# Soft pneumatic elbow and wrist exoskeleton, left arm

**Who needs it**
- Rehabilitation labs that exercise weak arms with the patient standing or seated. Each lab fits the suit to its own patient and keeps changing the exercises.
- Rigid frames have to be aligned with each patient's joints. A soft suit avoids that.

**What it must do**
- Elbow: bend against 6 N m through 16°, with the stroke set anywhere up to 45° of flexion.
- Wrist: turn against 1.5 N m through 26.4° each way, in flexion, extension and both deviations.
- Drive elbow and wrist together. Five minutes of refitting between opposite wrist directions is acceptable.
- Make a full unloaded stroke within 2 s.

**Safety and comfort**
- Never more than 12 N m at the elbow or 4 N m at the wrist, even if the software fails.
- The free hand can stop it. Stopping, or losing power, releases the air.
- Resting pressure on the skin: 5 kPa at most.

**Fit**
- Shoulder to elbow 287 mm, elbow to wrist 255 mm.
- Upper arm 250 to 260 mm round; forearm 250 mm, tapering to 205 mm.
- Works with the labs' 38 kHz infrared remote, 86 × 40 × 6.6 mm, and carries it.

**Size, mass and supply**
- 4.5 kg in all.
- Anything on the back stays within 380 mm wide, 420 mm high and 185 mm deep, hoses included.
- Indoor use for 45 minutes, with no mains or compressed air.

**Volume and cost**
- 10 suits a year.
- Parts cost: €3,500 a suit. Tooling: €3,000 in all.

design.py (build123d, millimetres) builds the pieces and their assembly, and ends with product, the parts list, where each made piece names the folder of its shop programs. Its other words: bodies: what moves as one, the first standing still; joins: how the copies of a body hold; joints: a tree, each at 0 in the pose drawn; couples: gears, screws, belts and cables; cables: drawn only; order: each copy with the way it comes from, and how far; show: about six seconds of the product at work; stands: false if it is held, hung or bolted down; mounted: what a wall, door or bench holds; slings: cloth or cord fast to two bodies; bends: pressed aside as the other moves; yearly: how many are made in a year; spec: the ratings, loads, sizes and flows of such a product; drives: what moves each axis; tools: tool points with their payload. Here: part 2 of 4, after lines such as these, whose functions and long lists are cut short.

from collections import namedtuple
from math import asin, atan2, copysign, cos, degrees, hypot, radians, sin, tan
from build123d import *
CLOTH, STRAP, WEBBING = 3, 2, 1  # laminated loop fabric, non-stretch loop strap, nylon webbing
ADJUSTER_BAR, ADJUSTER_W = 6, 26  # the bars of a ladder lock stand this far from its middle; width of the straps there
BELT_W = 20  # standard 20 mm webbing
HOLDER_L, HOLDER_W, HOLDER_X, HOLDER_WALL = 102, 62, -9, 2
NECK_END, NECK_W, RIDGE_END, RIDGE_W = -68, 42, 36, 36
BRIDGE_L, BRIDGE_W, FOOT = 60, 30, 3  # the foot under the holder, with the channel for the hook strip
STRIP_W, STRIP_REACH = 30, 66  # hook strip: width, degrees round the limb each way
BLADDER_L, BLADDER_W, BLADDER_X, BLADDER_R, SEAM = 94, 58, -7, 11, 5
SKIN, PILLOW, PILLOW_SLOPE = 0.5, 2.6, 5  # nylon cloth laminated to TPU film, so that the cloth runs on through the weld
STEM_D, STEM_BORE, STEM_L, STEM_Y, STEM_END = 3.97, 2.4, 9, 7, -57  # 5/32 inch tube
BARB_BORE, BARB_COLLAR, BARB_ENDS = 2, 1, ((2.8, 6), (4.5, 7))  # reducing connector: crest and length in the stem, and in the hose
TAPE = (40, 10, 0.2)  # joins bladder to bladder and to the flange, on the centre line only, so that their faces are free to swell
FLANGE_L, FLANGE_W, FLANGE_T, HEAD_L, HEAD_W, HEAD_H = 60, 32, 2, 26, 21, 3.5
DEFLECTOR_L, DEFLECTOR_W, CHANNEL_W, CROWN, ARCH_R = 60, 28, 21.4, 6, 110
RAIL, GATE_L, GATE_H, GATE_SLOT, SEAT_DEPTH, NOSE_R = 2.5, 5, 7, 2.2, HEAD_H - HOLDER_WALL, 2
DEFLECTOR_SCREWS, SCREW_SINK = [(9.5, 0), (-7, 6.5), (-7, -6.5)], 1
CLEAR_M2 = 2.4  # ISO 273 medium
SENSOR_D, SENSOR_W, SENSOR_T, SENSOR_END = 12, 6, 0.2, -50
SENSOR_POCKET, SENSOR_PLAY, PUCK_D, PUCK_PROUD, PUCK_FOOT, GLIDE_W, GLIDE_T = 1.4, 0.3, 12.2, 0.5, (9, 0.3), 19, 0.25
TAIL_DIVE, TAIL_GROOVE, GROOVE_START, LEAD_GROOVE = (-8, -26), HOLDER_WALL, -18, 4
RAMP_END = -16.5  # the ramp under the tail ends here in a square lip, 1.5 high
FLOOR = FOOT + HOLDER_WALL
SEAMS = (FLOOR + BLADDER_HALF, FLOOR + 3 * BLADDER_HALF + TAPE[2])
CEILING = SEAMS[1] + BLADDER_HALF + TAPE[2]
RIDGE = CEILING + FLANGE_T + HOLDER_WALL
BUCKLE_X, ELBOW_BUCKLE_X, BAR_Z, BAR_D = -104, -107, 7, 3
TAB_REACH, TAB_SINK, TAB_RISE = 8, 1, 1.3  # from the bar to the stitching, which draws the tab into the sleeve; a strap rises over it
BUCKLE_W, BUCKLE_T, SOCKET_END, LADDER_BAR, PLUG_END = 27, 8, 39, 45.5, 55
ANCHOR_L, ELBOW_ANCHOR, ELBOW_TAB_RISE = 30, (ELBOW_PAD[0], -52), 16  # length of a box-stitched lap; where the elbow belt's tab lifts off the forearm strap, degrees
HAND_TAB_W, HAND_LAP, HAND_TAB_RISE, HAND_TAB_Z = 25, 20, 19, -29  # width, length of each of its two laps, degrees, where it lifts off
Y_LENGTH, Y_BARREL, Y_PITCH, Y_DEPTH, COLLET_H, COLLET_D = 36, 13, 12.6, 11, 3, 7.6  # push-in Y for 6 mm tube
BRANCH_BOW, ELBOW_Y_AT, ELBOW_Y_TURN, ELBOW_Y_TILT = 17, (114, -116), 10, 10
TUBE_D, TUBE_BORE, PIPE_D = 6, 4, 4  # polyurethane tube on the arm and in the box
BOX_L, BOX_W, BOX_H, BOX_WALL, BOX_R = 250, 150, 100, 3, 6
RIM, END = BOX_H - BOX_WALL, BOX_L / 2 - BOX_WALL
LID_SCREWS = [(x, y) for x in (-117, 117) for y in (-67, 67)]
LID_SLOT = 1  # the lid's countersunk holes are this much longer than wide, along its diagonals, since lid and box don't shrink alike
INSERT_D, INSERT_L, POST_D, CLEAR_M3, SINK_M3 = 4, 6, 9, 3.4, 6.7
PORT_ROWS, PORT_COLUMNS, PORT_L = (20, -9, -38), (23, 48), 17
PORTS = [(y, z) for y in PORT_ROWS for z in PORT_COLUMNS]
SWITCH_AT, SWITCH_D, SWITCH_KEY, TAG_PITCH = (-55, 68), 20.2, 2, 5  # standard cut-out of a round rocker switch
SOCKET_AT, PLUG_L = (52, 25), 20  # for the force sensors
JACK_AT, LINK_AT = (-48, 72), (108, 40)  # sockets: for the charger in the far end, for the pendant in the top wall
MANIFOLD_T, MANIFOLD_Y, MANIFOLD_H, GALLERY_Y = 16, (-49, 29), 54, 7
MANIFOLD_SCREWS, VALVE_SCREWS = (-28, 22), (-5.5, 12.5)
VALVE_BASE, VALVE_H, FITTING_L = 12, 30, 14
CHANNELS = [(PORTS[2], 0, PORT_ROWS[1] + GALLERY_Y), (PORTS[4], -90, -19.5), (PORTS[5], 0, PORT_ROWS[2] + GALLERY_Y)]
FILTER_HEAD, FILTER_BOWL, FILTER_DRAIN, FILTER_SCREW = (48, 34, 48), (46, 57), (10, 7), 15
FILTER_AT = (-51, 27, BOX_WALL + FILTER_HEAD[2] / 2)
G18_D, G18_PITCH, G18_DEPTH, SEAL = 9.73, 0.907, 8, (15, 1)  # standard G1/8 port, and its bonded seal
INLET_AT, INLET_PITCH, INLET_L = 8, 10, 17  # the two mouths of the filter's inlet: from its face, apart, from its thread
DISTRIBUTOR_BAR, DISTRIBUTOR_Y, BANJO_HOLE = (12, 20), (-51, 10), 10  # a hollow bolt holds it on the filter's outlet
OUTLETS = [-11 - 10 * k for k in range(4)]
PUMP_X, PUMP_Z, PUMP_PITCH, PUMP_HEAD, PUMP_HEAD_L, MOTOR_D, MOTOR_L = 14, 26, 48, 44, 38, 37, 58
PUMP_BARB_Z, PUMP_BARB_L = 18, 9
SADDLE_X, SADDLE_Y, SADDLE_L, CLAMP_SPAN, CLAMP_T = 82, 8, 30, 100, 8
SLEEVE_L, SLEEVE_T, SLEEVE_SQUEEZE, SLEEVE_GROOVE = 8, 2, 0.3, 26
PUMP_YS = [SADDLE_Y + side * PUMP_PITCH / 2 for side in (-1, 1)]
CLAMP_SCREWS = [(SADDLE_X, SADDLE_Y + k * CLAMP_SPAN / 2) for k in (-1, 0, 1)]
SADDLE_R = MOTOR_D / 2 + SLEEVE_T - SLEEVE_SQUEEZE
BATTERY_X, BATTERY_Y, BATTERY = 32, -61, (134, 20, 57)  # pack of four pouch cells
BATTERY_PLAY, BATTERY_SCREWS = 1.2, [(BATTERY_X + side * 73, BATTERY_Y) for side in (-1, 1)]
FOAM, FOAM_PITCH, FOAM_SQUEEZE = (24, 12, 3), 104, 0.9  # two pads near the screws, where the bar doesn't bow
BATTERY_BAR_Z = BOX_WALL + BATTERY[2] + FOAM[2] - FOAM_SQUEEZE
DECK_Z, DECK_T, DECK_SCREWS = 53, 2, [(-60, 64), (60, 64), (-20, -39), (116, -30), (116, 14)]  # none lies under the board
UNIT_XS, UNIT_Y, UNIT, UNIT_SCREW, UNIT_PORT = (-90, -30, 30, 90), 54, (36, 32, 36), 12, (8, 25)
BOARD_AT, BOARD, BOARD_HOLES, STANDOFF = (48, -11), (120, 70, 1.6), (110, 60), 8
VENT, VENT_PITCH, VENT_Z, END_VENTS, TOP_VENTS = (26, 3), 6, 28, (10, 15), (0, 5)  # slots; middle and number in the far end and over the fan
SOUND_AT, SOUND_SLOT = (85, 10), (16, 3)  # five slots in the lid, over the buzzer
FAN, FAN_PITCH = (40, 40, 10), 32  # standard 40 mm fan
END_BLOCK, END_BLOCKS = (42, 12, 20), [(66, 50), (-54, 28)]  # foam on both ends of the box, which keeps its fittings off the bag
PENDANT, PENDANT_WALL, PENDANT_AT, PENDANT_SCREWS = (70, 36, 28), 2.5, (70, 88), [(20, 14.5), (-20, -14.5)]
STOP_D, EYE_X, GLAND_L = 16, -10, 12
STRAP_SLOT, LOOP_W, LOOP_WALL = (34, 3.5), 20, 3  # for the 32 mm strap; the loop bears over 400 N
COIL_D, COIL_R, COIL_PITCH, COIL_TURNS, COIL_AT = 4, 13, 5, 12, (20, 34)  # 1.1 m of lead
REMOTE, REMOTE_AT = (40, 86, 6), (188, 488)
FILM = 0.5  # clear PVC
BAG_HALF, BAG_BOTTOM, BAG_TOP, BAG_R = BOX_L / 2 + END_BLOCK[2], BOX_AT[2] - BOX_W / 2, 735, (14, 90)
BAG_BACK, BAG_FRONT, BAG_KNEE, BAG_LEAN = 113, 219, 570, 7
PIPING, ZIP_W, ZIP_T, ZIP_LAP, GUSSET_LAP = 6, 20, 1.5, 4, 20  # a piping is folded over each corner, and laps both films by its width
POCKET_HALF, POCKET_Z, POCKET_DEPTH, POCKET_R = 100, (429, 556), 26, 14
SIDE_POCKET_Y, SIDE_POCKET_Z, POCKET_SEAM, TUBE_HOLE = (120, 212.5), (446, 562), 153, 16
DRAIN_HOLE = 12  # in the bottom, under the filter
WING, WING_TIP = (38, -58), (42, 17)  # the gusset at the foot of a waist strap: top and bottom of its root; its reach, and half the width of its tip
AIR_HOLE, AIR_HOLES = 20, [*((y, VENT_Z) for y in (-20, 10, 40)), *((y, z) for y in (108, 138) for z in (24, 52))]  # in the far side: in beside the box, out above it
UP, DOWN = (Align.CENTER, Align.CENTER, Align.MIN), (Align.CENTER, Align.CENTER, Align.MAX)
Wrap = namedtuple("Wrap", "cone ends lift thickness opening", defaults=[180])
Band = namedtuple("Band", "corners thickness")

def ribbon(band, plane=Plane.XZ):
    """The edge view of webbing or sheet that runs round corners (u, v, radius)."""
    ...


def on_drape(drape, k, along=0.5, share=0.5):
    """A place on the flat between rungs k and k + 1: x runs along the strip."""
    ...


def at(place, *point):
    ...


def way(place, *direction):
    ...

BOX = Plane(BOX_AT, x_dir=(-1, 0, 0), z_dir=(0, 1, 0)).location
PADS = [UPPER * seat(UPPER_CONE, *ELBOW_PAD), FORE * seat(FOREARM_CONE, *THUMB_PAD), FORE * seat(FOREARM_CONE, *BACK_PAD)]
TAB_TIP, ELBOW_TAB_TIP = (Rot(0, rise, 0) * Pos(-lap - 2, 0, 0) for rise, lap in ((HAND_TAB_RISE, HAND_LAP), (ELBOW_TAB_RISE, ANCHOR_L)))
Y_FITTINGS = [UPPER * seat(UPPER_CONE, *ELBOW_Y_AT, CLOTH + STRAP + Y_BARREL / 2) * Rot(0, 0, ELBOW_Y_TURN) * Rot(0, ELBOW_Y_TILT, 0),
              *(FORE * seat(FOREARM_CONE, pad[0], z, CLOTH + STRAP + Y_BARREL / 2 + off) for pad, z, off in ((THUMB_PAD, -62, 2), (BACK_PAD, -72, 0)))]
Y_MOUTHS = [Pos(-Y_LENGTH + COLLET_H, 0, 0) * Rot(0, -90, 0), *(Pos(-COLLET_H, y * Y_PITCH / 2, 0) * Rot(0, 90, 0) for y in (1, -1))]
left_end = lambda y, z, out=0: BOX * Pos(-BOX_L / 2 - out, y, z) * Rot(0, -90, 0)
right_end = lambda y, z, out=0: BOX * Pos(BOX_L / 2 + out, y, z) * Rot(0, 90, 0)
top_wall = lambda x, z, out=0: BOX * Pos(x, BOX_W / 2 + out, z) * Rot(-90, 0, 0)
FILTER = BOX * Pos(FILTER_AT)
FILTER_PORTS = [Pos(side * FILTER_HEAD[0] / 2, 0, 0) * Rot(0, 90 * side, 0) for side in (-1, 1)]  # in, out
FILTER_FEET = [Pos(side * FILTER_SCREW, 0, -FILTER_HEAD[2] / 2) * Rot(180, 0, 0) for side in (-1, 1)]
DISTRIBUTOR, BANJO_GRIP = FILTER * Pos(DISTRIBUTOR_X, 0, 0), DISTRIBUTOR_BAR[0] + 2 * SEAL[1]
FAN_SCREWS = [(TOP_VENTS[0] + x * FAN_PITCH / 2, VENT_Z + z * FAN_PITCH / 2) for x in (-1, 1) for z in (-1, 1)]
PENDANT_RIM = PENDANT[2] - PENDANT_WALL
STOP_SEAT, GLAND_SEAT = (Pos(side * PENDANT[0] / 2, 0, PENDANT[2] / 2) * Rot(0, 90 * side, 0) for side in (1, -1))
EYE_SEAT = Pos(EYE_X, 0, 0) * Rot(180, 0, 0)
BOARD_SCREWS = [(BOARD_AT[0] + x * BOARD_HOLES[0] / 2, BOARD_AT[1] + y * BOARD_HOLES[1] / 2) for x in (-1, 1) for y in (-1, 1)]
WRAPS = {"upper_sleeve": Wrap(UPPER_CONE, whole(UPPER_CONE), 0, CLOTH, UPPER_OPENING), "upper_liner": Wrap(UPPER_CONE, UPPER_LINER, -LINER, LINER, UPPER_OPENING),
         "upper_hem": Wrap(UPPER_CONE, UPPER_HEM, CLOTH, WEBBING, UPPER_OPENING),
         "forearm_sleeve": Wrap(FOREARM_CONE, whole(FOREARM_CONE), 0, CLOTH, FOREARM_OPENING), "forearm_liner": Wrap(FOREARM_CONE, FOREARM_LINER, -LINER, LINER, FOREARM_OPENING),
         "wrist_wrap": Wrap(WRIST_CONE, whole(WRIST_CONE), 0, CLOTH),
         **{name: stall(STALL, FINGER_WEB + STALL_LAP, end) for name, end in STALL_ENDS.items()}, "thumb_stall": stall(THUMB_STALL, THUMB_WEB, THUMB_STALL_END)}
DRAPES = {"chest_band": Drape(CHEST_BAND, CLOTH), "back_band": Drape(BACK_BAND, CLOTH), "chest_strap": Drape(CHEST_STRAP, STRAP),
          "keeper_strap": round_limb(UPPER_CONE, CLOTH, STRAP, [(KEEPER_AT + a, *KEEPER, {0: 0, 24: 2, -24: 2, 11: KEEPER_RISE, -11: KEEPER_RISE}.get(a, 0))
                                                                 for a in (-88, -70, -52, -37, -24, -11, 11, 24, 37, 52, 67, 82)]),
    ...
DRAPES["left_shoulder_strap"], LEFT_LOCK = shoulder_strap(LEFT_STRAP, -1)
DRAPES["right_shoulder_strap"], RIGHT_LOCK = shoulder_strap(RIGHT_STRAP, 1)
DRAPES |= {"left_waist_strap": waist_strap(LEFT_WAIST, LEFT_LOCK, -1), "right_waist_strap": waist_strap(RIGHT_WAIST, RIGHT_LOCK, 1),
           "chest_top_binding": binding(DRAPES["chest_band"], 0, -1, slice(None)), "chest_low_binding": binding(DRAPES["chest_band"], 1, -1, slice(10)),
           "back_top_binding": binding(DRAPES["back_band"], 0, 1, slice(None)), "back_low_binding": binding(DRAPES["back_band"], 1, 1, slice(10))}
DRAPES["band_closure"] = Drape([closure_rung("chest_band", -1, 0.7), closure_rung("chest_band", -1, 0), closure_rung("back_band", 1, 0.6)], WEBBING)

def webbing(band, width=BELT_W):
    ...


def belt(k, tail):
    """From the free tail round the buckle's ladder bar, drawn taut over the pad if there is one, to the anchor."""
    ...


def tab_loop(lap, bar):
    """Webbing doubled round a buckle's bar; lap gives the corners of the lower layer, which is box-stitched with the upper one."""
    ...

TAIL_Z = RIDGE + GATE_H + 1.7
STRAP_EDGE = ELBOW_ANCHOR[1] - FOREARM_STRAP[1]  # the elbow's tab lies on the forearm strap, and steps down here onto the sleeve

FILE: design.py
BANDS = {"elbow_belt": belt(0, [(34, TAIL_Z, 0), (-26, TAIL_Z, 30)]), "thumb_belt": belt(1, [(40, TAIL_Z + 1, 0), (-28, TAIL_Z, 30)]),
         "back_belt": belt(2, [(22, TAIL_Z, 0), (-28, TAIL_Z, 30)]), "palm_belt": belt(3, [(150, 15, 0), (105, 7, 150)]),
         "finger_belt": belt(4, [(128, 17, 0), (100, 9, 30)]),
         "buckle_tab": tab_loop([(-TAB_REACH - ANCHOR_L, WEBBING / 2 - TAB_SINK, 0), (-TAB_REACH, WEBBING / 2 - TAB_SINK, 2)], BAR_Z),
         "elbow_tab": Band([(ELBOW_TAB_TIP.position.X, ELBOW_TAB_TIP.position.Z + WEBBING / 2, 0), (0, WEBBING / 2, 4), (STRAP_EDGE, 0, 2),
                            (STRAP_EDGE + 5, WEBBING / 2 - TAB_SINK - STRAP, 2), (STRAP_EDGE + 5 + ANCHOR_L, WEBBING / 2 - TAB_SINK - STRAP, 0)], WEBBING),
         "hand_tab": Band([(TAB_TIP.position.X, TAB_TIP.position.Z, 0), (0, 0, 4), (HAND_LAP, 0, 0)], WEBBING),
         "tube_loop": Band([(-22, 0.5, 0), (-12, 0.5, 2), (-11, 9, 4), (11, 9, 4), (12, 0.5, 2), (22, 0.5, 0)], WEBBING),
         "hang_loop": Band([(0.5, -25, 0), (0.5, 8, 20), (9, 52, 5), (-11, 52, 5), (-0.6, 8, 20), (-0.6, -25, 0)], WEBBING)}


def make_hand_tab():
    return webbing(BANDS["hand_tab"], HAND_TAB_W)


def make_buckle_socket():
    with BuildPart() as socket:
        with BuildSketch():
            with Locations((SOCKET_END / 2 - 1.5, 0)):
                RectangleRounded(SOCKET_END + 3, BUCKLE_W, 3)
            with Locations((17, BUCKLE_W / 2 + 5), (17, -BUCKLE_W / 2 - 5)):
                Circle(9, mode=Mode.SUBTRACT)
        extrude(amount=BUCKLE_T / 2, both=True)
        fillet(socket.edges().group_by(Axis.Z)[-1], 1)
        with Locations((0, 0, 0)):
            Box(10, BELT_W + 1, BUCKLE_T, mode=Mode.SUBTRACT)
        Cylinder(BAR_D / 2, BELT_W + 2, rotation=(90, 0, 0))
        with Locations((8, 0, 0)):
            Box(SOCKET_END, BUCKLE_W - 4, BUCKLE_T - 3, align=(Align.MIN, Align.CENTER, Align.CENTER), mode=Mode.SUBTRACT)
    return socket.part


def make_buckle_plug():
    with BuildPart() as plug:
        with BuildSketch(Plane.XY.offset(-3)):
            with Locations(((SOCKET_END + PLUG_END) / 2, 0)):
                RectangleRounded(PLUG_END - SOCKET_END, BUCKLE_W, 2)
            with Locations((LADDER_BAR + 5.5, 0)):
                Rectangle(20, BELT_W + 1, mode=Mode.SUBTRACT)
        extrude(amount=6)
        with Locations((LADDER_BAR, 0, 0.5)):
            Cylinder(BAR_D / 2, BELT_W + 2, rotation=(90, 0, 0))
        with Locations((PLUG_END - 2, 0, 1)):
            Box(4, BELT_W + 2, 4)
        with BuildSketch(Plane.XY.offset(-2.3)):
            with Locations((26, 0)):
                Rectangle(28, 4)
            Polygon((40, 8.5), (40, 11.2), (23, 11.2), (22, 12.8), (13, 12), (10, 9), (22, 9), align=None)
            mirror(about=Plane.XZ)
        extrude(amount=4.6)
        add(make_buckle_socket(), mode=Mode.SUBTRACT)
    return plug.part


def make_ladder_lock():
    with BuildPart() as lock:
        with BuildSketch():
            RectangleRounded(34, ADJUSTER_W + 7, 4)
            Rectangle(40, ADJUSTER_W + 1, mode=Mode.SUBTRACT)
        extrude(amount=3.5, both=True)
        with Locations((ADJUSTER_BAR, 0, 0), (-ADJUSTER_BAR, 0, 0)):
            Cylinder(1.5, ADJUSTER_W + 2, rotation=(90, 0, 0))
        Box(2, ADJUSTER_W + 2, 6)
        with Locations((13, 0, 0)):
            Box(5, ADJUSTER_W + 2, 3)
    return lock.part


def make_strap_ring():
    with BuildPart() as ring:
        with BuildLine(Plane.YZ) as wire:
            FilletPolyline((-18, -2), (18, -2), (18, 2), (-18, 2), radius=1.9, close=True)
        with BuildSketch(Plane.XZ):
            with Locations((0, 2)):
                Circle(1.2)
        sweep(path=wire.wire())
    return ring.part


# ================================================================ actuator
def holder_hollow():
    """The room for the flange and the bladders, whose rims it fits all round; it is open at the neck."""
    with BuildPart() as room:
        with BuildSketch(Plane.XY.offset(FLOOR)):
            with Locations((BLADDER_X, 0)):
                RectangleRounded(BLADDER_L, BLADDER_W, 1)
            with Locations((NECK_END, 0)):
                Rectangle(40, NECK_W - 2 * HOLDER_WALL)
        extrude(amount=CEILING - FLOOR)
        with Locations((0, 0, CEILING)):
            Box(FLANGE_L + 1, FLANGE_W + 0.4, FLANGE_T, align=UP)
    return room.part


def holder_channel(length=HOLDER_W):
    with BuildPart() as channel:
        with Locations((HOLDER_X, 0, FOOT)):
            Box(STRIP_W + 2, length, 1.5, align=DOWN)
    return channel.part


def make_elastic_holder():
    with BuildPart() as holder:
        with BuildSketch(Plane.XY.offset(FOOT)):
            with Locations((HOLDER_X, 0)):
                RectangleRounded(HOLDER_L, HOLDER_W, 3)
            with Locations((NECK_END + 10, 0)):
                RectangleRounded(20, NECK_W, 1.5)
        extrude(amount=CEILING + HOLDER_WALL - FOOT)
        fillet([e for level in (0, -1) for e in holder.edges().group_by(Axis.Z)[level] if e.center().X > NECK_END + 12], 1)
        with BuildSketch(Plane.XY.offset(CEILING)):
            with Locations(((NECK_END + RIDGE_END) / 2, 0)):
                RectangleRounded(RIDGE_END - NECK_END, RIDGE_W, 1.5)
        extrude(amount=RIDGE - CEILING)
        with Locations((HOLDER_X, 0, 0)):
            Box(BRIDGE_L, BRIDGE_W, FOOT, align=UP)
        add(holder_channel(), mode=Mode.SUBTRACT)
        add(holder_hollow(), mode=Mode.SUBTRACT)
        with BuildSketch(Plane.XY.offset(CEILING)):
            RectangleRounded(HEAD_L, HEAD_W, 4)
        extrude(amount=10, mode=Mode.SUBTRACT)
        with BuildSketch(Plane.XY.offset(RIDGE)):  # for the sensor's tail and its lead
            with Locations((SENSOR_END - LEAD_GROOVE / 2, 0)):
                Rectangle(GROOVE_START - SENSOR_END + LEAD_GROOVE / 2, SENSOR_W + 2 * SENSOR_PLAY, align=(Align.MIN, Align.CENTER))
                Rectangle(LEAD_GROOVE, RIDGE_W, align=(Align.MIN, Align.MAX))
        extrude(amount=-TAIL_GROOVE, mode=Mode.SUBTRACT)
    return holder.part


def pillow(side, layer, overrun=0):
    """The swell of one face of a bladder and of its neck, layer above the air inside."""
    with BuildPart() as swell:
        for inset, z in ((SEAM, 0), (SEAM + PILLOW_SLOPE, PILLOW)):
            with BuildSketch(Plane.XY.offset(z + layer)):
                with Locations((BLADDER_X, 0)):
                    RectangleRounded(BLADDER_L - 2 * inset, BLADDER_W - 2 * inset, BLADDER_R + 1 - inset)
        loft()
        with BuildSketch(Plane.YZ.offset(BLADDER_X - BLADDER_L / 2 - overrun)):
            with Locations((side * STEM_Y, 0)):
                Circle(STEM_D / 2 + layer)
            with Locations((0, layer)):
                Rectangle(BLADDER_W, 10, align=(Align.CENTER, Align.MAX), mode=Mode.SUBTRACT)
        extrude(amount=SEAM + PILLOW_SLOPE + 1 + overrun)
    return swell.part


def bladder_skin(side):  # the laminate is set over a form to the slight swell that an emptied bladder keeps, and trimmed square
    with BuildPart() as skin:
        with BuildSketch():
            with Locations((BLADDER_X, 0)):
                RectangleRounded(BLADDER_L, BLADDER_W, 1)
        extrude(amount=SKIN)
        add(pillow(side, SKIN))
        add(pillow(side, 0, 1), mode=Mode.SUBTRACT)
    return skin.part


def make_bladder_skin_left():
    return bladder_skin(1)


def make_bladder_skin_right():
    return bladder_skin(-1)


def make_bond_tape():
    with BuildPart() as tape:
        Box(*TAPE, align=UP)
    return tape.part


def make_inlet_stem():
    with BuildPart() as stem:
        Cylinder(STEM_D / 2, STEM_L, align=UP)
        Cylinder(STEM_BORE / 2, STEM_L, align=UP, mode=Mode.SUBTRACT)
    return stem.part


def make_hose_barb():
    (small, short), (large, long) = BARB_ENDS
    with BuildPart() as barb:
        with BuildSketch(Plane.XZ):
            Polygon((BARB_BORE / 2, -BARB_COLLAR - long), (TUBE_BORE / 2 - 0.2, -BARB_COLLAR - long), (large / 2, -BARB_COLLAR - long / 2), (TUBE_BORE / 2, -BARB_COLLAR - long / 2),
                    (TUBE_BORE / 2, -BARB_COLLAR), (2.5, -BARB_COLLAR), (2.5, 0), (STEM_BORE / 2, 0), (STEM_BORE / 2, short / 2), (small / 2, short / 2), (STEM_BORE / 2, short), (BARB_BORE / 2, short), align=None)
        revolve(axis=Axis.Z)
    return barb.part


def make_flange_seat():
    with BuildPart() as flange:
        with BuildSketch():
            RectangleRounded(FLANGE_L, FLANGE_W, 4)
        extrude(amount=FLANGE_T)
        fillet(flange.edges().group_by(Axis.Z)[0], 1)  # no sharp edge toward the bladder
        with BuildSketch(Plane.XY.offset(FLANGE_T)):
            RectangleRounded(HEAD_L, HEAD_W, 4)
        extrude(amount=HEAD_H)
        chamfer(flange.edges().group_by(Axis.Z)[-1], 0.4)
        with Locations([(x, y, FLANGE_T + HEAD_H) for x, y in DEFLECTOR_SCREWS]):
            Hole(1.5, 4.5)  # for M2 heat-set inserts
    return flange.part


def arch(rise):
    """The side view of all that lies under the deflector's arch, raised by rise."""
    with BuildSketch(Plane.XZ) as side:
        with Locations((0, CROWN - ARCH_R)):
            Circle(ARCH_R + rise)
        Rectangle(DEFLECTOR_L, 20, align=(Align.CENTER, Align.MIN), mode=Mode.INTERSECT)
    return side.sketch


SENSOR_BED = [(0, CROWN - SENSOR_POCKET), (TAIL_DIVE[0], CROWN - SENSOR_POCKET), (TAIL_DIVE[1], -TAIL_GROOVE), (SENSOR_END, -TAIL_GROOVE)]


def make_deflector():
    with BuildPart() as deflector:
        extrude(arch(RAIL), amount=DEFLECTOR_W / 2, both=True)
        with Locations([(side * (DEFLECTOR_L - GATE_L) / 2, 0, 0) for side in (-1, 1)]):
            Box(GATE_L, DEFLECTOR_W, GATE_H, align=UP)
        extrude(arch(GATE_SLOT), amount=CHANNEL_W / 2, both=True, mode=Mode.SUBTRACT)
        Box(DEFLECTOR_L - 2 * GATE_L, CHANNEL_W, 20, align=UP, mode=Mode.SUBTRACT)
        with BuildSketch(Plane.XZ) as noses:  # the belt leaves over a round at each end
            add(Plane.XZ.to_local_coords(arch(0)))
            fillet(noses.vertices().group_by(Axis.Y)[1], NOSE_R)
        extrude(amount=CHANNEL_W / 2, both=True)
        with Locations((0, 0, CROWN - SENSOR_POCKET)):
            Cylinder(SENSOR_D / 2 + SENSOR_PLAY, CROWN, align=UP, mode=Mode.SUBTRACT)
        with BuildSketch(Plane.XZ):
            Polygon(*SENSOR_BED, (SENSOR_END, 0), (-DEFLECTOR_L / 2, GATE_SLOT + 0.5), (2 * TAIL_DIVE[0], CROWN), (0, CROWN), align=None)
            with Locations((RAMP_END, 0)):
                Rectangle(RAMP_END - TAIL_DIVE[1], 2 * TAIL_GROOVE, align=(Align.MAX, Align.CENTER))
        extrude(amount=SENSOR_W / 2 + SENSOR_PLAY, both=True, mode=Mode.SUBTRACT)
        with BuildSketch():
            RectangleRounded(HEAD_L + 0.4, HEAD_W + 0.4, 4.2)
        extrude(amount=SEAT_DEPTH, mode=Mode.SUBTRACT)
        with Locations([(x, y, CROWN - SCREW_SINK) for x, y in DEFLECTOR_SCREWS]):
            CounterSinkHole(CLEAR_M2 / 2, 2.25, CROWN, 90)
            Cylinder(2.25, SCREW_SINK + 0.3, align=UP, mode=Mode.SUBTRACT)
    return deflector.part


def make_force_sensor():
    film = [(x, z + SENSOR_T / 2, 3) for x, z in ((SENSOR_D, SENSOR_BED[0][1]), *SENSOR_BED[1:])]
    with BuildPart() as sensor:
        add(webbing(Band(film, SENSOR_T), SENSOR_D + 2))
        with BuildSketch():
            Circle(SENSOR_D / 2)
            Rectangle(-SENSOR_END, SENSOR_W, align=(Align.MAX, Align.CENTER))
        extrude(amount=CROWN, both=True, mode=Mode.INTERSECT)
    return sensor.part


def make_sensor_puck():
    height = SENSOR_POCKET + PUCK_PROUD - SENSOR_T
    with BuildPart() as puck:
        Cylinder(PUCK_FOOT[0] / 2, height, align=UP)
        with Locations((0, 0, PUCK_FOOT[1])):
            Cylinder(PUCK_D / 2, height - PUCK_FOOT[1], align=UP)
        fillet(puck.edges().group_by(Axis.Z)[-1], 0.8)
    return puck.part


def make_glide_tape():
    hump = [(-PUCK_D, 0), (PUCK_D, 0), (PUCK_D, CROWN - 0.7), (PUCK_D / 2 - 0.8, CROWN + PUCK_PROUD), (0.8 - PUCK_D / 2, CROWN + PUCK_PROUD), (-PUCK_D, CROWN - 0.7)]
    with BuildPart() as tape:
        for rise, mode in ((GLIDE_T, Mode.ADD), (0, Mode.SUBTRACT)):
            with BuildSketch(Plane.XZ):
                add(Plane.XZ.to_local_coords(arch(rise)))
                Polygon(*((x, z + rise) for x, z in hump), align=None)
            extrude(amount=GLIDE_W / 2, both=True, mode=mode)
        Box(DEFLECTOR_L - NOSE_R, GLIDE_W, 20, mode=Mode.INTERSECT)
    return tape.part


def make_y_fitting():
    with BuildPart() as fitting:
        for mouth, depth in zip(Y_MOUTHS, (16, 17, 17)):
            with Locations(mouth):
                Cylinder(Y_BARREL / 2 - 0.3, depth, align=DOWN)
                Cylinder(Y_BARREL / 2 - 0.22, 2.5, align=DOWN)
        with BuildSketch(Plane.YZ.offset(-20)):
            SlotCenterToCenter(Y_PITCH, Y_BARREL - 3)
        extrude(amount=10)
        with BuildSketch(Plane.YZ.offset(-18.5)):
            SlotCenterToCenter(Y_PITCH, 4)
        extrude(amount=3, mode=Mode.SUBTRACT)
        with Locations(Y_MOUTHS):
            Hole(TUBE_D / 2, Y_DEPTH)
            Hole(2, 15)
            Hole(COLLET_D / 2, COLLET_H)
    return fitting.part


def branch(k, side):
    """A hose from one leg of the Y, past the buckle or under the belt, onto the barb of a bladder; in the pad's frame."""
    leg = PADS[k].inverse() * Y_FITTINGS[k] * Pos(0, side * Y_PITCH / 2, 0)
    collar = Pos(STEM_END - BARB_COLLAR, side * STEM_Y, SEAMS[side < 0])
    bow = [(BUCKLE_X - 3, side * BRANCH_BOW, 8), (BUCKLE_X + 14, side * BRANCH_BOW, 8)] if k else []
    start, lead, tail = at(leg, -COLLET_H - Y_DEPTH, 0, 0), 6 if k else 16, 14 if k else 19
    with BuildPart() as hose:
        with BuildLine() as run:
            FilletPolyline(start, at(leg, lead, 0, 0), *bow, at(collar, -tail, 0, 0), collar.position, radius=3 * TUBE_D)
        with BuildSketch(Plane(start, z_dir=way(leg, 1, 0, 0))):
            Circle(TUBE_D / 2)
            Circle(TUBE_BORE / 2, mode=Mode.SUBTRACT)
        sweep(path=run.wire())
    return hose.part


def make_cable_tie():
    with BuildPart() as tie:
        with BuildSketch():
            Circle(1.1 * TUBE_D + 1)
            with Locations((1.1 * TUBE_D + 1.5, 0)):
                Rectangle(3, 4)
            Circle(1.1 * TUBE_D, mode=Mode.SUBTRACT)
        extrude(amount=1.25, both=True)
    return tie.part


def make_collet():
    with BuildPart() as collet:
        Cylinder(5.7, COLLET_H, align=UP)
        chamfer(collet.edges().group_by(Axis.Z)[-1], 0.6)
        Cylinder(COLLET_D / 2, COLLET_H, align=DOWN)
        Cylinder(TUBE_D / 2 + 0.1, 2 * COLLET_H, mode=Mode.SUBTRACT)
    return collet.part


# ================================================================ control box
def motor_seat():
    """The room round a pump's motor, with the groove for its rubber sleeves."""
    with BuildPart() as room:
        Cylinder(MOTOR_D / 2 + 0.5, SADDLE_L, rotation=(0, 90, 0))
        Cylinder(SADDLE_R, SLEEVE_GROOVE, rotation=(0, 90, 0))
    return room.part


def make_box():
    with BuildPart() as box:
        with BuildSketch():
            RectangleRounded(BOX_L, BOX_W, BOX_R)
        extrude(amount=RIM)
        fillet(box.edges().group_by(Axis.Z)[0], 2)
        with BuildSketch(Plane.XY.offset(BOX_WALL)):
            RectangleRounded(BOX_L - 2 * BOX_WALL, BOX_W - 2 * BOX_WALL, BOX_R - BOX_WALL)
        extrude(amount=RIM, mode=Mode.SUBTRACT)
        with BuildSketch(Plane.XY.offset(RIM)):
            with Locations(LID_SCREWS):
                RectangleRounded(11, 11, 3)
        extrude(amount=-12)
        posts = [(*p, DECK_Z) for p in DECK_SCREWS] + [(*p, BATTERY_BAR_Z) for p in BATTERY_SCREWS]
        for x, y, top in posts:
            with Locations((x, y, BOX_WALL)):
                Cylinder(POST_D / 2, top - BOX_WALL, align=UP)
                Cone(POST_D / 2 + 1, POST_D / 2, 2, align=UP)
        with BuildSketch(Plane.XY.offset(BOX_WALL)):  # battery pocket
            with Locations((BATTERY_X, BATTERY_Y)):
                Rectangle(BATTERY[0] + 6, BATTERY[1] + 6)
                Rectangle(BATTERY[0] + BATTERY_PLAY, BATTERY[1] + BATTERY_PLAY, mode=Mode.SUBTRACT)
        extrude(amount=20)
        with Locations((SADDLE_X, SADDLE_Y, BOX_WALL)):  # pump saddle
            Box(SADDLE_L, CLAMP_SPAN + POST_D, PUMP_Z - BOX_WALL, align=UP)
        with Locations([(SADDLE_X, y, PUMP_Z) for y in PUMP_YS]):
            add(motor_seat(), mode=Mode.SUBTRACT)
        with Locations([*posts, *((*p, RIM) for p in LID_SCREWS), *((*p, PUMP_Z) for p in CLAMP_SCREWS)]):
            Cylinder(INSERT_D / 2, INSERT_L + 2, align=DOWN, mode=Mode.SUBTRACT)
        with Locations([Pos(x, y, 0) * Rot(180, 0, 0) for x, y in FLOOR_SCREWS]):
            CounterSinkHole(CLEAR_M3 / 2, SINK_M3 / 2, BOX_WALL, 90)
        ends = [*((-1, *p, 13) for p in PORTS), (-1, *SWITCH_AT, SWITCH_D), (-1, *SOCKET_AT, 8.3), (1, *JACK_AT, 8.3)]
        for side, y, z, d in ends:
            with Locations((side * (END + BOX_WALL / 2), y, z)):
                Cylinder(d / 2, BOX_WALL, rotation=(0, 90, 0), mode=Mode.SUBTRACT)
        with Locations((-END - BOX_WALL / 2, SWITCH_AT[0] + SWITCH_D / 2, SWITCH_AT[1])):  # keeps the switch from turning
            Box(BOX_WALL, 1.6, SWITCH_KEY + 0.4, mode=Mode.SUBTRACT)
        with Locations(BOX.inverse() * top_wall(*LINK_AT)):
            Hole(8.3 / 2, BOX_WALL)
        with Locations(Pos(FILTER_AT[0], -BOX_W / 2, FILTER_AT[2]) * Rot(90, 0, 0)):  # for the filter's drain pipe
            Hole(PIPE_D / 2 + 0.2, BOX_WALL)
        with Locations([BOX.inverse() * top_wall(*p) for p in FAN_SCREWS]):
            CounterSinkHole(CLEAR_M3 / 2, SINK_M3 / 2, BOX_WALL, 90)
        # the fan draws air in at the far end and along the pumps' motors, and blows it out at the top
        for wall, (middle, count) in ((Plane.YZ.offset(END), END_VENTS), (Plane.XZ.offset(-BOX_W / 2), TOP_VENTS)):
            with BuildSketch(wall):
                with Locations((middle, VENT_Z)), GridLocations(VENT_PITCH, 0, count, 1):
                    SlotOverall(*VENT, rotation=90)
            extrude(amount=BOX_WALL, mode=Mode.SUBTRACT)
    return box.part

FLOOR_SCREWS = [(MANIFOLD_T / 2 - END, y) for y in MANIFOLD_SCREWS] + [(FILTER_AT[0] + side * FILTER_SCREW, FILTER_AT[1]) for side in (-1, 1)]


def make_lid():
    with BuildPart() as lid:
        with BuildSketch():
            RectangleRounded(BOX_L, BOX_W, BOX_R)
        extrude(amount=BOX_WALL)
        fillet(lid.edges().group_by(Axis.Z)[-1], 1.5)
        with BuildSketch():  # a lip locates it, ribs keep it flat
            Rectangle(BOX_L - 2 * BOX_WALL - 0.6, BOX_W - 2 * BOX_WALL - 0.6)
            with GridLocations(60.5, 70, 4, 2):
                Rectangle(58.5, 68, mode=Mode.SUBTRACT)
            with Locations(LID_SCREWS):
                Rectangle(12, 12, mode=Mode.SUBTRACT)
        extrude(amount=-2.5)
        with BuildSketch():
            with Locations(SOUND_AT), GridLocations(VENT_PITCH, 0, 5, 1):
                SlotOverall(*SOUND_SLOT, rotation=90)
        extrude(amount=BOX_WALL, mode=Mode.SUBTRACT)
        for width, depth, taper in ((CLEAR_M3, BOX_WALL, 0), (SINK_M3, (SINK_M3 - CLEAR_M3) / 2, 45)):
            with BuildSketch(Plane.XY.offset(BOX_WALL)):
                with Locations([Pos(x, y) * Rot(0, 0, degrees(atan2(y, x))) for x, y in LID_SCREWS]):
                    SlotCenterToCenter(LID_SLOT, width)
            extrude(amount=-depth, taper=taper, mode=Mode.SUBTRACT)
    return lid.part


def drilled(holes):
    """Holes (mouth, direction, diameter, depth, thread, thread depth), each ending in the drill's point."""
    with BuildPart() as drills:
        for mouth, direction, d, depth, thread, thread_depth in holes:
            with Locations(Plane(mouth, z_dir=direction)):
                Cylinder(d / 2, depth, align=UP)
                with Locations((0, 0, depth)):
                    Cone(d / 2, 0, d / 2 * tan(radians(31)), align=UP)
                if thread:
                    Cylinder(thread / 2, thread_depth, align=UP)
    return drills.part


# A valve joins its gallery to its port, or vents the port. The thumb side's gallery goes round the back pad's, through a plugged cross hole.
on_face = lambda port, turn, dy: (port[0] + dy * round(cos(radians(turn))), port[1] - BOX_WALL + dy * round(sin(radians(turn))))
CROSS_HOLE = (MANIFOLD_T / 2, MANIFOLD_Y[0], on_face(*CHANNELS[1][:2], GALLERY_Y)[1])
PORT_FACE = [((0, y, z - BOX_WALL), (1, 0, 0), 4.2, 9, 5, 6) for y, z in PORTS]
VALVE_FACE = [((MANIFOLD_T, *on_face(port, turn, dy)), (-1, 0, 0), *hole) for port, turn, _ in CHANNELS
              for dy, hole in ((0, (2, 7, 0, 0)), (GALLERY_Y, (2, 7, 0, 0)), *((dy, (1.6, 6, 2, 5)) for dy in VALVE_SCREWS))]
MANIFOLD_EDGES = [*(((MANIFOLD_T / 2, y, MANIFOLD_H), (0, 0, -1), 4.2, MANIFOLD_H + 3 - on_face(port, turn, GALLERY_Y)[1], 5, 6) for port, turn, y in CHANNELS),
                  (CROSS_HOLE, (0, 1, 0), 4.2, CHANNELS[1][2] - MANIFOLD_Y[0], 5, 6), *(((MANIFOLD_T / 2, y, 0), (0, 0, 1), 2.5, 7.5, 3, 6) for y in MANIFOLD_SCREWS)]


def make_manifold():
    with BuildPart() as manifold:
        with Locations((0, MANIFOLD_Y[0], 0)):
            Box(MANIFOLD_T, MANIFOLD_Y[1] - MANIFOLD_Y[0], MANIFOLD_H, align=Align.MIN)
        for holes in (PORT_FACE, VALVE_FACE, *([hole] for hole in MANIFOLD_EDGES)):
            add(drilled(holes), mode=Mode.SUBTRACT)
    return manifold.part


# The bolt's hole; a plugged gallery from it; ports for the relief valve, over the bolt, and for four outlets.
DISTRIBUTOR_HOLES = [((DISTRIBUTOR_BAR[0] / 2, 0, 0), (-1, 0, 0), BANJO_HOLE, DISTRIBUTOR_BAR[0] + 1, 0, 0), ((0, DISTRIBUTOR_Y[0], 0), (0, 1, 0), 4.2, -DISTRIBUTOR_Y[0] - 4, 5, 6),
                     *(((0, y, DISTRIBUTOR_BAR[1] / 2), (0, 0, -1), 4.2, DISTRIBUTOR_BAR[1] / 2 - 0.5, 5, 6 if y else 8) for y in (0, *OUTLETS))]


def make_distributor():
    with BuildPart() as distributor:
        with BuildSketch(Plane.XZ.offset(-DISTRIBUTOR_Y[1])):
            Rectangle(*DISTRIBUTOR_BAR)
        extrude(amount=DISTRIBUTOR_Y[1] - DISTRIBUTOR_Y[0])
        for hole in DISTRIBUTOR_HOLES:
            add(drilled([hole]), mode=Mode.SUBTRACT)
    return distributor.part


UNIT_SCREWS = [(x + side * UNIT_SCREW, UNIT_Y) for x in UNIT_XS for side in (-1, 1)]


def make_deck():
    with BuildPart() as deck:
        with BuildSketch() as outline:
            Polygon((-110, 70), (-110, 39), (-14, 39), (-14, -33), (-26, -33), (-26, -47), (110, -47), (110, -36), (121, -36), (121, -24), (110, -24), (110, 8), (121, 8), (121, 20), (110, 20), (110, 70), align=None)
            fillet(outline.vertices(), 3)
            with Locations(DECK_SCREWS + UNIT_SCREWS):
                Circle(CLEAR_M3 / 2, mode=Mode.SUBTRACT)
            with Locations(BOARD_SCREWS):
                Circle(2.1, mode=Mode.SUBTRACT)  # for M3 clinch standoffs
            with Locations((52, 0)):
                RectangleRounded(84, 60, 10, mode=Mode.SUBTRACT)  # the fan draws the board's heat through here
        extrude(amount=DECK_T)
    return deck.part


def make_pump_clamp():
    with BuildPart() as clamp:
        with BuildSketch(Plane.YZ):
            with Locations((SADDLE_Y, 0)):
                Rectangle(CLAMP_SPAN + POST_D, CLAMP_T + 1, align=(Align.CENTER, Align.MIN))
            with Locations([(y, 0) for y in PUMP_YS]):
                Circle(SADDLE_R + 3.5)
            Rectangle(200, 50, align=(Align.CENTER, Align.MAX), mode=Mode.SUBTRACT)
        extrude(amount=SADDLE_L / 2, both=True)
        with Locations([(0, y, 0) for y in PUMP_YS]):
            add(motor_seat(), mode=Mode.SUBTRACT)
        with Locations([(0, y, CLAMP_T + 7) for _, y in CLAMP_SCREWS]):
            CounterBoreHole(CLEAR_M3 / 2, 3.2, 7)
    return clamp.part


WRAPS["pump_sleeve"] = Wrap([(z, MOTOR_D / 2, MOTOR_D / 2) for z in (0, SLEEVE_L)], (SLEEVE_L / 2, -SLEEVE_L / 2), -SLEEVE_SQUEEZE / 2, SLEEVE_T)


def make_battery_bar():
    with BuildPart() as bar:
        with BuildSketch():
            SlotCenterToCenter(BATTERY_SCREWS[1][0] - BATTERY_SCREWS[0][0], 14)
            with Locations([(x - BATTERY_X, 0) for x, _ in BATTERY_SCREWS]):
                Circle(CLEAR_M3 / 2, mode=Mode.SUBTRACT)
        extrude(amount=DECK_T)
    return bar.part


def make_battery_pad():
    with BuildPart() as pad:
        with BuildSketch():
            RectangleRounded(*FOAM[:2], 2)
        extrude(amount=FOAM[2])
    return pad.part


def make_end_block():
    with BuildPart() as block:
        with BuildSketch():
            RectangleRounded(*END_BLOCK[:2], 2)
        extrude(amount=END_BLOCK[2])
    return block.part


def make_pendant_case():
    with BuildPart() as case:
        with BuildSketch():
            RectangleRounded(*PENDANT[:2], 5)
        extrude(amount=PENDANT_RIM)
        fillet(case.edges().group_by(Axis.Z)[0], 2)
        with BuildSketch(Plane.XY.offset(PENDANT_WALL)):
            RectangleRounded(*(v - 2 * PENDANT_WALL for v in PENDANT[:2]), 5 - PENDANT_WALL)
            with Locations(PENDANT_SCREWS):
                Circle(3.2, mode=Mode.SUBTRACT)
        extrude(amount=PENDANT_RIM, mode=Mode.SUBTRACT)
        with Locations([(*p, PENDANT_RIM) for p in PENDANT_SCREWS]):
            Hole(1.5, 5)  # for M2 heat-set inserts
        for place, d in ((STOP_SEAT, STOP_D + 0.3), (GLAND_SEAT, 8.3), (EYE_SEAT, 8.3)):
            with Locations(place):
                Hole(d / 2, PENDANT_WALL)
    return case.part


def make_pendant_lid():  # the chest strap runs through its loop
    with BuildPart() as lid:
        with BuildSketch():
            RectangleRounded(*PENDANT[:2], 5)
        extrude(amount=PENDANT_WALL)
        fillet(lid.edges().group_by(Axis.Z)[-1], 1)
        with BuildSketch(Plane.XZ) as loop:
            with Locations((0, PENDANT_WALL)):
                Rectangle(STRAP_SLOT[0] + 4 * LOOP_WALL, STRAP_SLOT[1] + LOOP_WALL, align=(Align.CENTER, Align.MIN))
                fillet(loop.vertices().group_by(Axis.Y)[-1], LOOP_WALL)
                RectangleRounded(*STRAP_SLOT, 1, align=(Align.CENTER, Align.MIN), mode=Mode.SUBTRACT)
        extrude(amount=LOOP_W / 2, both=True)
        with Locations([(*p, PENDANT_WALL) for p in PENDANT_SCREWS]):
            CounterSinkHole(1.1, 2.25, PENDANT_WALL, 90)
    return lid.part


def make_control_board():
    with BuildPart() as board:
        with BuildSketch():
            RectangleRounded(*BOARD[:2], 2)
            with GridLocations(*BOARD_HOLES, 2, 2):
                Circle(1.6, mode=Mode.SUBTRACT)
        extrude(amount=BOARD[2])
    return board.part


# ---------------------------------------------------------------- bought units
def make_pump():
    with BuildPart() as pump:
        with BuildSketch():
            RectangleRounded(PUMP_HEAD, PUMP_HEAD, 7)
        extrude(amount=PUMP_HEAD_L)
        with Locations((0, 0, PUMP_HEAD_L)):
            Cylinder(MOTOR_D / 2, MOTOR_L, align=UP)
        with Locations((0, 0, PUMP_HEAD_L + MOTOR_L)):
            Cylinder(6, 3, align=UP)
        with Locations((PUMP_Z - PUMP_BARB_Z, 0, 0)):  # outlet barb
            Cylinder(1.5, PUMP_BARB_L, align=DOWN)
        with Locations((-11, 0, 0)):  # inlet filter
            Cylinder(6, 12, align=DOWN)
    return pump.part


def make_air_filter():
    with BuildPart() as unit:
        Box(*FILTER_HEAD)
        fillet(unit.edges().filter_by(Axis.Y), 5)
        with BuildSketch(Plane.XZ.offset(FILTER_HEAD[1] / 2)):
            Circle(FILTER_BOWL[0] / 2)
        extrude(amount=FILTER_BOWL[1])
        fillet(unit.edges().group_by(Axis.Y)[0], 8)
        with Locations(Plane.XZ.offset(FILTER_HEAD[1] / 2 + FILTER_BOWL[1] + FILTER_DRAIN[1])):  # the drain, with a push-in mouth
            Cylinder(FILTER_DRAIN[0] / 2, FILTER_DRAIN[1], align=DOWN)
            Hole(PIPE_D / 2 + 0.1, 10)
        with Locations(FILTER_PORTS):
            Hole(G18_D / 2, G18_DEPTH)
        with Locations(FILTER_FEET):
            Hole(1.5, 8)
    return unit.part


def make_inlet_fitting():
    with BuildPart() as fitting:
        with BuildSketch():
            RegularPolygon(6.5, 6, major_radius=False)
        extrude(amount=3)
        Cylinder(5.5, INLET_AT + 6, align=UP)
        Cylinder(G18_D / 2, 6, align=DOWN)
        with BuildSketch(Plane.XZ.offset(-INLET_L)):
            with Locations((0, INLET_AT)):
                SlotCenterToCenter(INLET_PITCH, 9)
        extrude(amount=INLET_L)
        with Locations([Pos(side * INLET_PITCH / 2, INLET_L, INLET_AT) * Rot(-90, 0, 0) for side in (-1, 1)]):
            Hole(PIPE_D / 2 + 0.1, 10)
    return fitting.part


def make_banjo_bolt():
    with BuildPart() as bolt:
        with BuildSketch():
            RegularPolygon(7, 6, major_radius=False)
        extrude(amount=5)
        Cylinder(G18_D / 2, BANJO_GRIP + 6.5, align=DOWN)
        with Locations((0, 0, -BANJO_GRIP / 2)):  # its waist lets the air round to the gallery
            Cylinder(G18_D / 2, 6, mode=Mode.SUBTRACT)
            Cylinder(3.75, 6)
            Cylinder(2, G18_D, rotation=(90, 0, 0), mode=Mode.SUBTRACT)
        with Locations((0, 0, -3)):
            Cylinder(2.5, BANJO_GRIP + 4, align=DOWN, mode=Mode.SUBTRACT)
    return bolt.part


def make_valve():
    with BuildPart() as valve:
        with Locations((0, GALLERY_Y / 2, 0)):
            Box(15, 24, VALVE_BASE, align=UP)
            Box(15, 13, VALVE_H, align=UP)
        with Locations([(0, y, VALVE_BASE) for y in VALVE_SCREWS]):
            Hole(1.1)
        with Locations((0, GALLERY_Y / 2, 2)):  # from the gallery to the port
            Box(2, GALLERY_Y + 2, 2, align=UP, mode=Mode.SUBTRACT)
        with Locations((0, 0, 0), (0, GALLERY_Y, 0)):
            Cylinder(1, 3, align=UP, mode=Mode.SUBTRACT)
    return valve.part


def push_in(across, length, tube):
    """A straight push-in fitting on an M5 thread."""
    with BuildPart() as fitting:
        Cylinder(across / 2, length, align=UP)
        chamfer(fitting.edges().group_by(Axis.Z)[-1], 0.5)
        Cylinder(2.5, 4, align=DOWN)
        with Locations((0, 0, length)):
            Hole(tube / 2 + 0.1, length - 4)
            Hole(1.25)
            if tube == TUBE_D:
                Hole(COLLET_D / 2, COLLET_H)
    return fitting.part


def make_port_fitting():
    return push_in(12, PORT_L, TUBE_D)


def make_pipe_fitting():
    return push_in(9, FITTING_L, PIPE_D)


def hex_plug(flats, height):
    """A hexagon on an M5 thread."""
    with BuildPart() as plug:
        with BuildSketch():
            RegularPolygon(flats / 2, 6, major_radius=False)
        extrude(amount=height)
        Cylinder(2.5, 4, align=DOWN)
    return plug.part


def make_relief_valve():
    with BuildPart() as valve:
        add(hex_plug(10, 7))
        Cylinder(4.5, 22, align=UP)
    return valve.part


def make_gallery_plug():
    return hex_plug(8, 3)


def make_fan():
    with BuildPart() as fan:
        with BuildSketch():
            RectangleRounded(*FAN[:2], 3)
            Circle(FAN[0] / 2 - 1, mode=Mode.SUBTRACT)
            Circle(FAN[0] / 4)
            with PolarLocations(FAN[0] / 3, 7):
                Rectangle(FAN[0] / 3 - 1, 1.5, rotation=20)
            with GridLocations(FAN_PITCH, FAN_PITCH, 2, 2):
                Circle(CLEAR_M3 / 2, mode=Mode.SUBTRACT)
        extrude(amount=-FAN[2])
    return fan.part


def pressure_unit(ports):
    with BuildPart() as unit:
        Box(*UNIT, align=UP)
        fillet(unit.edges().filter_by(Axis.Z), 2)
        with Locations((0, -5, UNIT[2])):  # display
            Box(22, 10, 2, mode=Mode.SUBTRACT)
        with Locations([(x, 9, UNIT[2]) for x in (-9, 0, 9)]):  # keys
            Cylinder(2.5, 1, align=UP)
        with Locations([Pos(side * UNIT_PORT[0], -UNIT[1] / 2, UNIT_PORT[1]) * Rot(90, 0, 0) for side in ports]):
            Cylinder(4.5, 5, align=UP)
            Cylinder(PIPE_D / 2 + 0.1, 16, mode=Mode.SUBTRACT)
        with Locations([(side * UNIT_SCREW, 0, 0) for side in (-1, 1)]):
            Cylinder(1.5, 8, align=UP, mode=Mode.SUBTRACT)
    return unit.part


def make_regulator():
    return pressure_unit((-1, 1))


def make_pressure_switch():
    return pressure_unit((1,))


def make_battery():
    with BuildPart() as battery:
        Box(*BATTERY, align=UP)
        fillet(battery.edges().filter_by(Axis.X), 3)
    return battery.part


def make_power_switch():
    with BuildPart() as switch:
        Cylinder(11.5, 2, align=UP)
        Cylinder(SWITCH_D / 2 - 0.2, 15, align=DOWN)
        with Locations((0, 0, -BOX_WALL)):  # catches
            Cone(SWITCH_D / 2 - 0.2, SWITCH_D / 2 + 0.4, 3, align=DOWN)
        with Locations((0, SWITCH_D / 2, 0)):
            Box(SWITCH_KEY, 1.2, BOX_WALL, align=DOWN)
        with Locations(Pos(0, 0, 1.5) * Rot(8, 0, 0)):  # rocker
            Cylinder(8.5, 3.5, align=UP)
        with Locations([(x, 0, -15) for x in (-TAG_PITCH, 0, TAG_PITCH)]):
            Box(0.8, 4.8, 6, align=DOWN)
    return switch.part


def make_stop_button():
    with BuildPart() as button:
        Cylinder(STOP_D / 2, 26, align=DOWN)
        Cylinder(10, 3, align=UP)
        Cylinder(6, 22, align=UP)
        with Locations((0, 0, 22)):
            Cylinder(12, 7, align=UP)
        fillet(button.edges().group_by(Axis.Z)[-1], 4)
    return button.part


def panel_part(hole):
    """A socket or an infrared eye on an M8 x 1 bush."""
    with BuildPart() as part:
        Cylinder(5, 2, align=UP)
        Cylinder(4, 8, align=DOWN)
        Cylinder(3.25, 13, align=DOWN)
        with Locations((0, 0, 2)):
            Hole(hole / 2, 9) if hole else Sphere(2.5)
    return part.part


def cable_plug():
    with BuildPart() as plug:
        Cylinder(4.5, PLUG_L, align=UP)
        Cylinder(2.75, 8, align=DOWN)  # standard M8 connector
    return plug.part


def make_pendant_gland():
    with BuildPart() as gland:
        with BuildSketch():
            RegularPolygon(5.5, 6, major_radius=False)
        extrude(amount=GLAND_L)
        Cylinder(4, 8, align=DOWN)
        with Locations((0, 0, GLAND_L)):
            Hole(COIL_D / 2)
    return gland.part


def make_remote():
    with BuildPart() as remote:
        with BuildSketch():
            RectangleRounded(*REMOTE[:2], 5)
        extrude(amount=REMOTE[2])
        chamfer(remote.edges().group_by(Axis.Z)[-1], 0.6)
    return remote.part


KEYS = [(x, y) for y in (32, 22, 12, 2) for x in (-11, 0, 11)] + [(0, -10), (-11, -20), (0, -20), (11, -20), (0, -30)]


def make_remote_keys():  # joined by webs into one mat
    with BuildPart() as keys:
        with BuildSketch():
            with Locations(KEYS):
                Circle(3.8)
            for x, y0, y1 in ((-11, 32, -20), (0, 32, -30), (11, 32, -20)):
                with Locations((x, (y0 + y1) / 2)):
                    Rectangle(0.4, y0 - y1)
            with Locations((0, 32)):
                Rectangle(22, 0.4)
        extrude(amount=0.6)
    return keys.part


def nut(thread, flats, height):
    with BuildPart() as part:
        with BuildSketch():
            RegularPolygon(flats / 2, 6, major_radius=False)
            Circle(thread / 2, mode=Mode.SUBTRACT)
        extrude(amount=height)
    return part.part


def bush(outer, thread, length, align):
    with BuildPart() as part:
        Cylinder(outer / 2, length, align=align)
        Cylinder(thread / 2, length, align=align, mode=Mode.SUBTRACT)
    return part.part


def screw(thread, length, sunk=False):
    """ISO 4762, or ISO 10642 if sunk."""
    head, key = {2: (3.8, 1.5), 3: (5.5, 2.5)}[thread]
    with BuildPart() as part:
        Cylinder(thread / 2, length, align=DOWN)
        if sunk:
            Cone(thread / 2, 1.12 * thread, 0.62 * thread, align=DOWN)
        else:
            Cylinder(head / 2, thread, align=UP)
        with BuildSketch(Plane.XY.offset(0 if sunk else thread)):
            RegularPolygon(key * (0.4 if sunk else 0.5), 6, major_radius=False)
        extrude(amount=-0.45 * thread, mode=Mode.SUBTRACT)
    return part.part


# ================================================================ backpack
def hoop(half, bottom, top, radii, out, thickness, lap=0):
    """A band round a bag, out from its inner face; its ends meet in the middle of the top, where one may lap under the other."""
    grow = out + thickness / 2
    x, low, high = half + grow, bottom - grow, top + grow
    r0, r1 = (r + grow for r in radii)
    under = high - thickness - 0.05
    start = [(lap / 2, under, 0), (-lap / 2 - 1, under, 5), (-lap / 2 - 5, high, 5)] if lap else [(-0.1, high, 0)]
    return Band([*start, (-x, high, r1), (-x, low, r0), (x, low, r0), (x, high, r1), (-lap / 2, high, 0)], thickness)


def panel_outline(half, bottom, top, radii, out=FILM):
    with BuildSketch(Plane.XZ) as outline:
        with Locations((0, (bottom + top) / 2)):
            Rectangle(2 * (half + out), top - bottom + 2 * out)
        for level, radius in zip((0, -1), radii):
            fillet(outline.vertices().group_by(Axis.Y)[level], radius + out)
    return outline.sketch


def border(shape, outer, inner):
    return panel_outline(*shape, outer) - panel_outline(*shape, inner)


BAG, POCKET = (BAG_HALF, BAG_BOTTOM, BAG_TOP, BAG_R), (POCKET_HALF, *POCKET_Z, (POCKET_R, POCKET_R))


def bag_front(back, thickness, start=BAG_BOTTOM - 10):
    """A layer that follows the bag's front, with its middle this far behind it."""
    rise = BAG_TOP + 10 - BAG_KNEE
    knee = [(BAG_FRONT - back, BAG_KNEE, 200 - back), (BAG_FRONT - back - rise * tan(radians(BAG_LEAN)), BAG_KNEE + rise, 0)]
    return Band([(BAG_FRONT - back, start, 0), *knee], thickness)


def behind(back):
    """All that lies this far behind the bag's front, or further."""
    with BuildPart() as room:
        with BuildSketch(Plane.YZ):
            with BuildLine():
                front = bag_front(back, 0).corners
                FilletPolyline([c[:2] for c in front], radius=front[1][2])
                Polyline(front[-1][:2], (BAG_BACK + FILM, front[-1][1]), (BAG_BACK + FILM, front[0][1]), front[0][:2])
            make_face()
        extrude(amount=2 * BAG_HALF, both=True)
    return room.part


def zip_zone(front, back, start):
    with BuildPart() as zone:
        add(behind(front))
        add(behind(back), mode=Mode.SUBTRACT)
        with Locations((0, 0, start)):
            Box(1000, 1000, 1000, align=DOWN, mode=Mode.SUBTRACT)
    return zone.part


def round_bag(band, depth=(BAG_BACK + FILM, BAG_FRONT)):
    with BuildPart() as ring:
        extrude(ribbon(band, Plane.XZ.offset(-depth[0])), amount=depth[1] - depth[0], dir=(0, 1, 0))
    return ring.part


END_HOLES = [left_end(*p).position for p in (*PORTS, SOCKET_AT)]
POCKET_Y = (BAG_FRONT + FILM, BAG_FRONT + POCKET_DEPTH)
SIDE_POCKET_X = BAG_HALF + FILM + REMOTE[2] + 0.6
HOOPS = {"bag_gusset": hoop(*BAG, 0, FILM, GUSSET_LAP), "pocket_gusset": hoop(*POCKET, 0, FILM, GUSSET_LAP)}


def side_pocket(out, thickness):
    """The side pocket from above. It is welded flat to the gusset on both sides of the remote, which so stands upright in a sleeve of its own."""
    flat, proud = BAG_HALF + FILM + out + thickness / 2, SIDE_POCKET_X + out + thickness / 2
    near, far = REMOTE_AT[0] - REMOTE[0] / 2 - 1.5 - out, REMOTE_AT[0] + REMOTE[0] / 2 + 1 + out
    return Band([(flat, SIDE_POCKET_Y[0], 0), (flat, POCKET_SEAM, 1.5), (proud, near, 1.5), (proud, far, 1.5), (flat, far + 0.5, 1.5), (flat, SIDE_POCKET_Y[1] + out, 0)], thickness)


SIDE_POCKET, POCKET_BINDING = side_pocket(0, FILM), side_pocket(FILM, WEBBING)
POCKET_FLOOR, POCKET_FLAP_W = REMOTE_AT[1] - REMOTE[1] / 2 - FILM / 2, 30
POCKET_FLAP = Band([(SIDE_POCKET_X + FILM / 2, SIDE_POCKET_Z[0], 0), (SIDE_POCKET_X + FILM / 2, POCKET_FLOOR, 0.8), (BAG_HALF + FILM, POCKET_FLOOR, 0)], FILM)


def end_holes(holes):
    """Punches (centre, size, corner radius) through the sides of the bag."""
    with BuildPart() as punches:
        for centre, size, corner in holes:
            with BuildSketch(Plane.YZ.offset(copysign(BAG_HALF, centre.X))):
                with Locations((centre.Y, centre.Z)):
                    RectangleRounded(size, size, corner) if corner else Circle(size / 2)
            extrude(amount=15, both=True)
    return punches.part


def make_bag_gusset():
    holes = [*((centre, TUBE_HOLE) for centre in (*END_HOLES, right_end(*JACK_AT).position)), (left_end(*SWITCH_AT).position, 18), *((right_end(*p).position, AIR_HOLE) for p in AIR_HOLES)]
    with BuildPart() as gusset:
        add(round_bag(HOOPS["bag_gusset"]))
        add(behind(0), mode=Mode.INTERSECT)
        add(zip_zone(PIPING + ZIP_LAP, PIPING + ZIP_W - ZIP_LAP, BAG_KNEE + 5), mode=Mode.SUBTRACT)
        add(end_holes([(*hole, 0) for hole in holes]), mode=Mode.SUBTRACT)
        with Locations((FILTER.position.X, FILTER.position.Y, BAG_BOTTOM)):
            Cylinder(DRAIN_HOLE / 2, 10, mode=Mode.SUBTRACT)
    return gusset.part


def make_bag_back():
    with BuildPart() as panel:
        extrude(panel_outline(*BAG), amount=-FILM)
    return panel.part


def make_strap_wing():
    with BuildPart() as wing:
        with BuildSketch() as outline:
            Polygon((0, WING[1]), (WING_TIP[0], -WING_TIP[1]), WING_TIP, (0, WING[0]), align=None)
            fillet(outline.vertices().group_by(Axis.X)[-1], 3)
        extrude(amount=FILM)
    return wing.part


def wing_place(strap, side):
    """From the bag's back, along the outer face of a waist strap."""
    on = on_drape(DRAPES[strap], len(DRAPES[strap].rungs) - 4)
    normal = way(on, 0, 0, 1) * copysign(1, side * way(on, 0, 0, 1).X)
    ahead = normal.cross(normal.cross(Vector(0, 1, 0))).normalized()
    middle = on.position + normal * (WEBBING / 2 + FILM * (side > 0))
    return Plane(middle + ahead * ((BAG_BACK - middle.Y) / ahead.Y), x_dir=ahead, z_dir=normal * -1 if side > 0 else normal).location


def make_bag_front():
    with BuildPart() as panel:
        extrude(ribbon(bag_front(-FILM / 2, FILM), Plane.YZ), amount=2 * BAG_HALF, both=True)
        extrude(panel_outline(*BAG), amount=-2 * BAG_FRONT, mode=Mode.INTERSECT)
    return panel.part


def piping(shape, y, side, flange):
    """Tape folded over a seam: one leg runs along the gusset, from y toward side, and the other lies on the panel, inward (-1) or outward (1)."""
    with BuildPart() as tape:
        extrude(Pos(0, y, 0) * border(shape, 2 * FILM, FILM), amount=PIPING, dir=(0, side, 0))
        extrude(Pos(0, y, 0) * border(shape, *((FILM + PIPING, FILM) if flange > 0 else (2 * FILM, -PIPING))), amount=FILM, dir=(0, side * flange, 0))
    return tape.part


def make_back_piping():
    return piping(BAG, BAG_BACK, 1, -1)


def make_pocket_base_piping():
    return piping(POCKET, POCKET_Y[0], 1, 1)


def make_pocket_rim_piping():
    return piping(POCKET, POCKET_Y[1] + FILM, -1, -1)


def make_front_piping():
    with BuildPart() as bag:
        extrude(panel_outline(*BAG), amount=-2 * BAG_FRONT)
        add(behind(-FILM), mode=Mode.INTERSECT)
    with BuildPart() as tape:
        extrude(border(BAG, 2 * FILM, -PIPING), amount=-2 * BAG_FRONT)
        add(zip_zone(-2 * FILM, PIPING, 0), mode=Mode.INTERSECT)
        add(bag.part, mode=Mode.SUBTRACT)
    return tape.part


def make_bag_zip():
    with BuildPart() as zipper:
        extrude(border(BAG, FILM + ZIP_T, FILM), amount=-BAG_FRONT)
        add(zip_zone(PIPING, PIPING + ZIP_W, BAG_KNEE - 4), mode=Mode.INTERSECT)
        with Locations((BAG_HALF + FILM + 1, BAG_FRONT - PIPING - ZIP_W / 2 - 2, BAG_KNEE + 12)):  # slider
            Box(5, 10, 16, align=(Align.MIN, Align.CENTER, Align.CENTER))
    return zipper.part


def make_pocket_gusset():
    with BuildPart() as gusset:
        add(round_bag(HOOPS["pocket_gusset"], POCKET_Y))
        with Locations((0, sum(POCKET_Y) / 2, POCKET_Z[1])):
            Box(2 * POCKET_HALF + 10, ZIP_W - 2 * ZIP_LAP, 80, mode=Mode.SUBTRACT)
    return gusset.part


def make_pocket_front():
    with BuildPart() as panel:
        extrude(panel_outline(*POCKET), amount=-FILM)
    return panel.part


def make_pocket_zip():
    middle = sum(POCKET_Y) / 2
    with BuildPart() as zipper:
        extrude(Pos(0, middle, 0) * border(POCKET, FILM + ZIP_T, FILM), amount=ZIP_W / 2, both=True)
        with Locations((0, middle, POCKET_Z[1])):
            Box(2 * POCKET_HALF + 10, 2 * ZIP_W, 90, mode=Mode.INTERSECT)
        with Locations(Pos(POCKET_HALF + FILM + 2.5, middle + 6, POCKET_Z[1] - 28) * Rot(40, 0, 0)):  # slider, and pull with its eye
            Box(3, 9, 38, align=DOWN)
            with Locations((0, 0, -31)):
                Box(3, 5, 10, mode=Mode.SUBTRACT)
    return zipper.part


def pocket_wall():
    with BuildPart() as wall:
        extrude(ribbon(SIDE_POCKET, Plane.XY.offset(SIDE_POCKET_Z[0])), amount=SIDE_POCKET_Z[1] - SIDE_POCKET_Z[0], dir=(0, 0, 1))
        add(end_holes([(centre, TUBE_HOLE, 3) for centre in END_HOLES]), mode=Mode.SUBTRACT)
    return wall.part


def make_side_pocket():
    with BuildPart() as pocket:
        add(pocket_wall())
        extrude(ribbon(POCKET_FLAP, Plane.XZ.offset(-REMOTE_AT[0])), amount=POCKET_FLAP_W / 2, both=True)
    return pocket.part
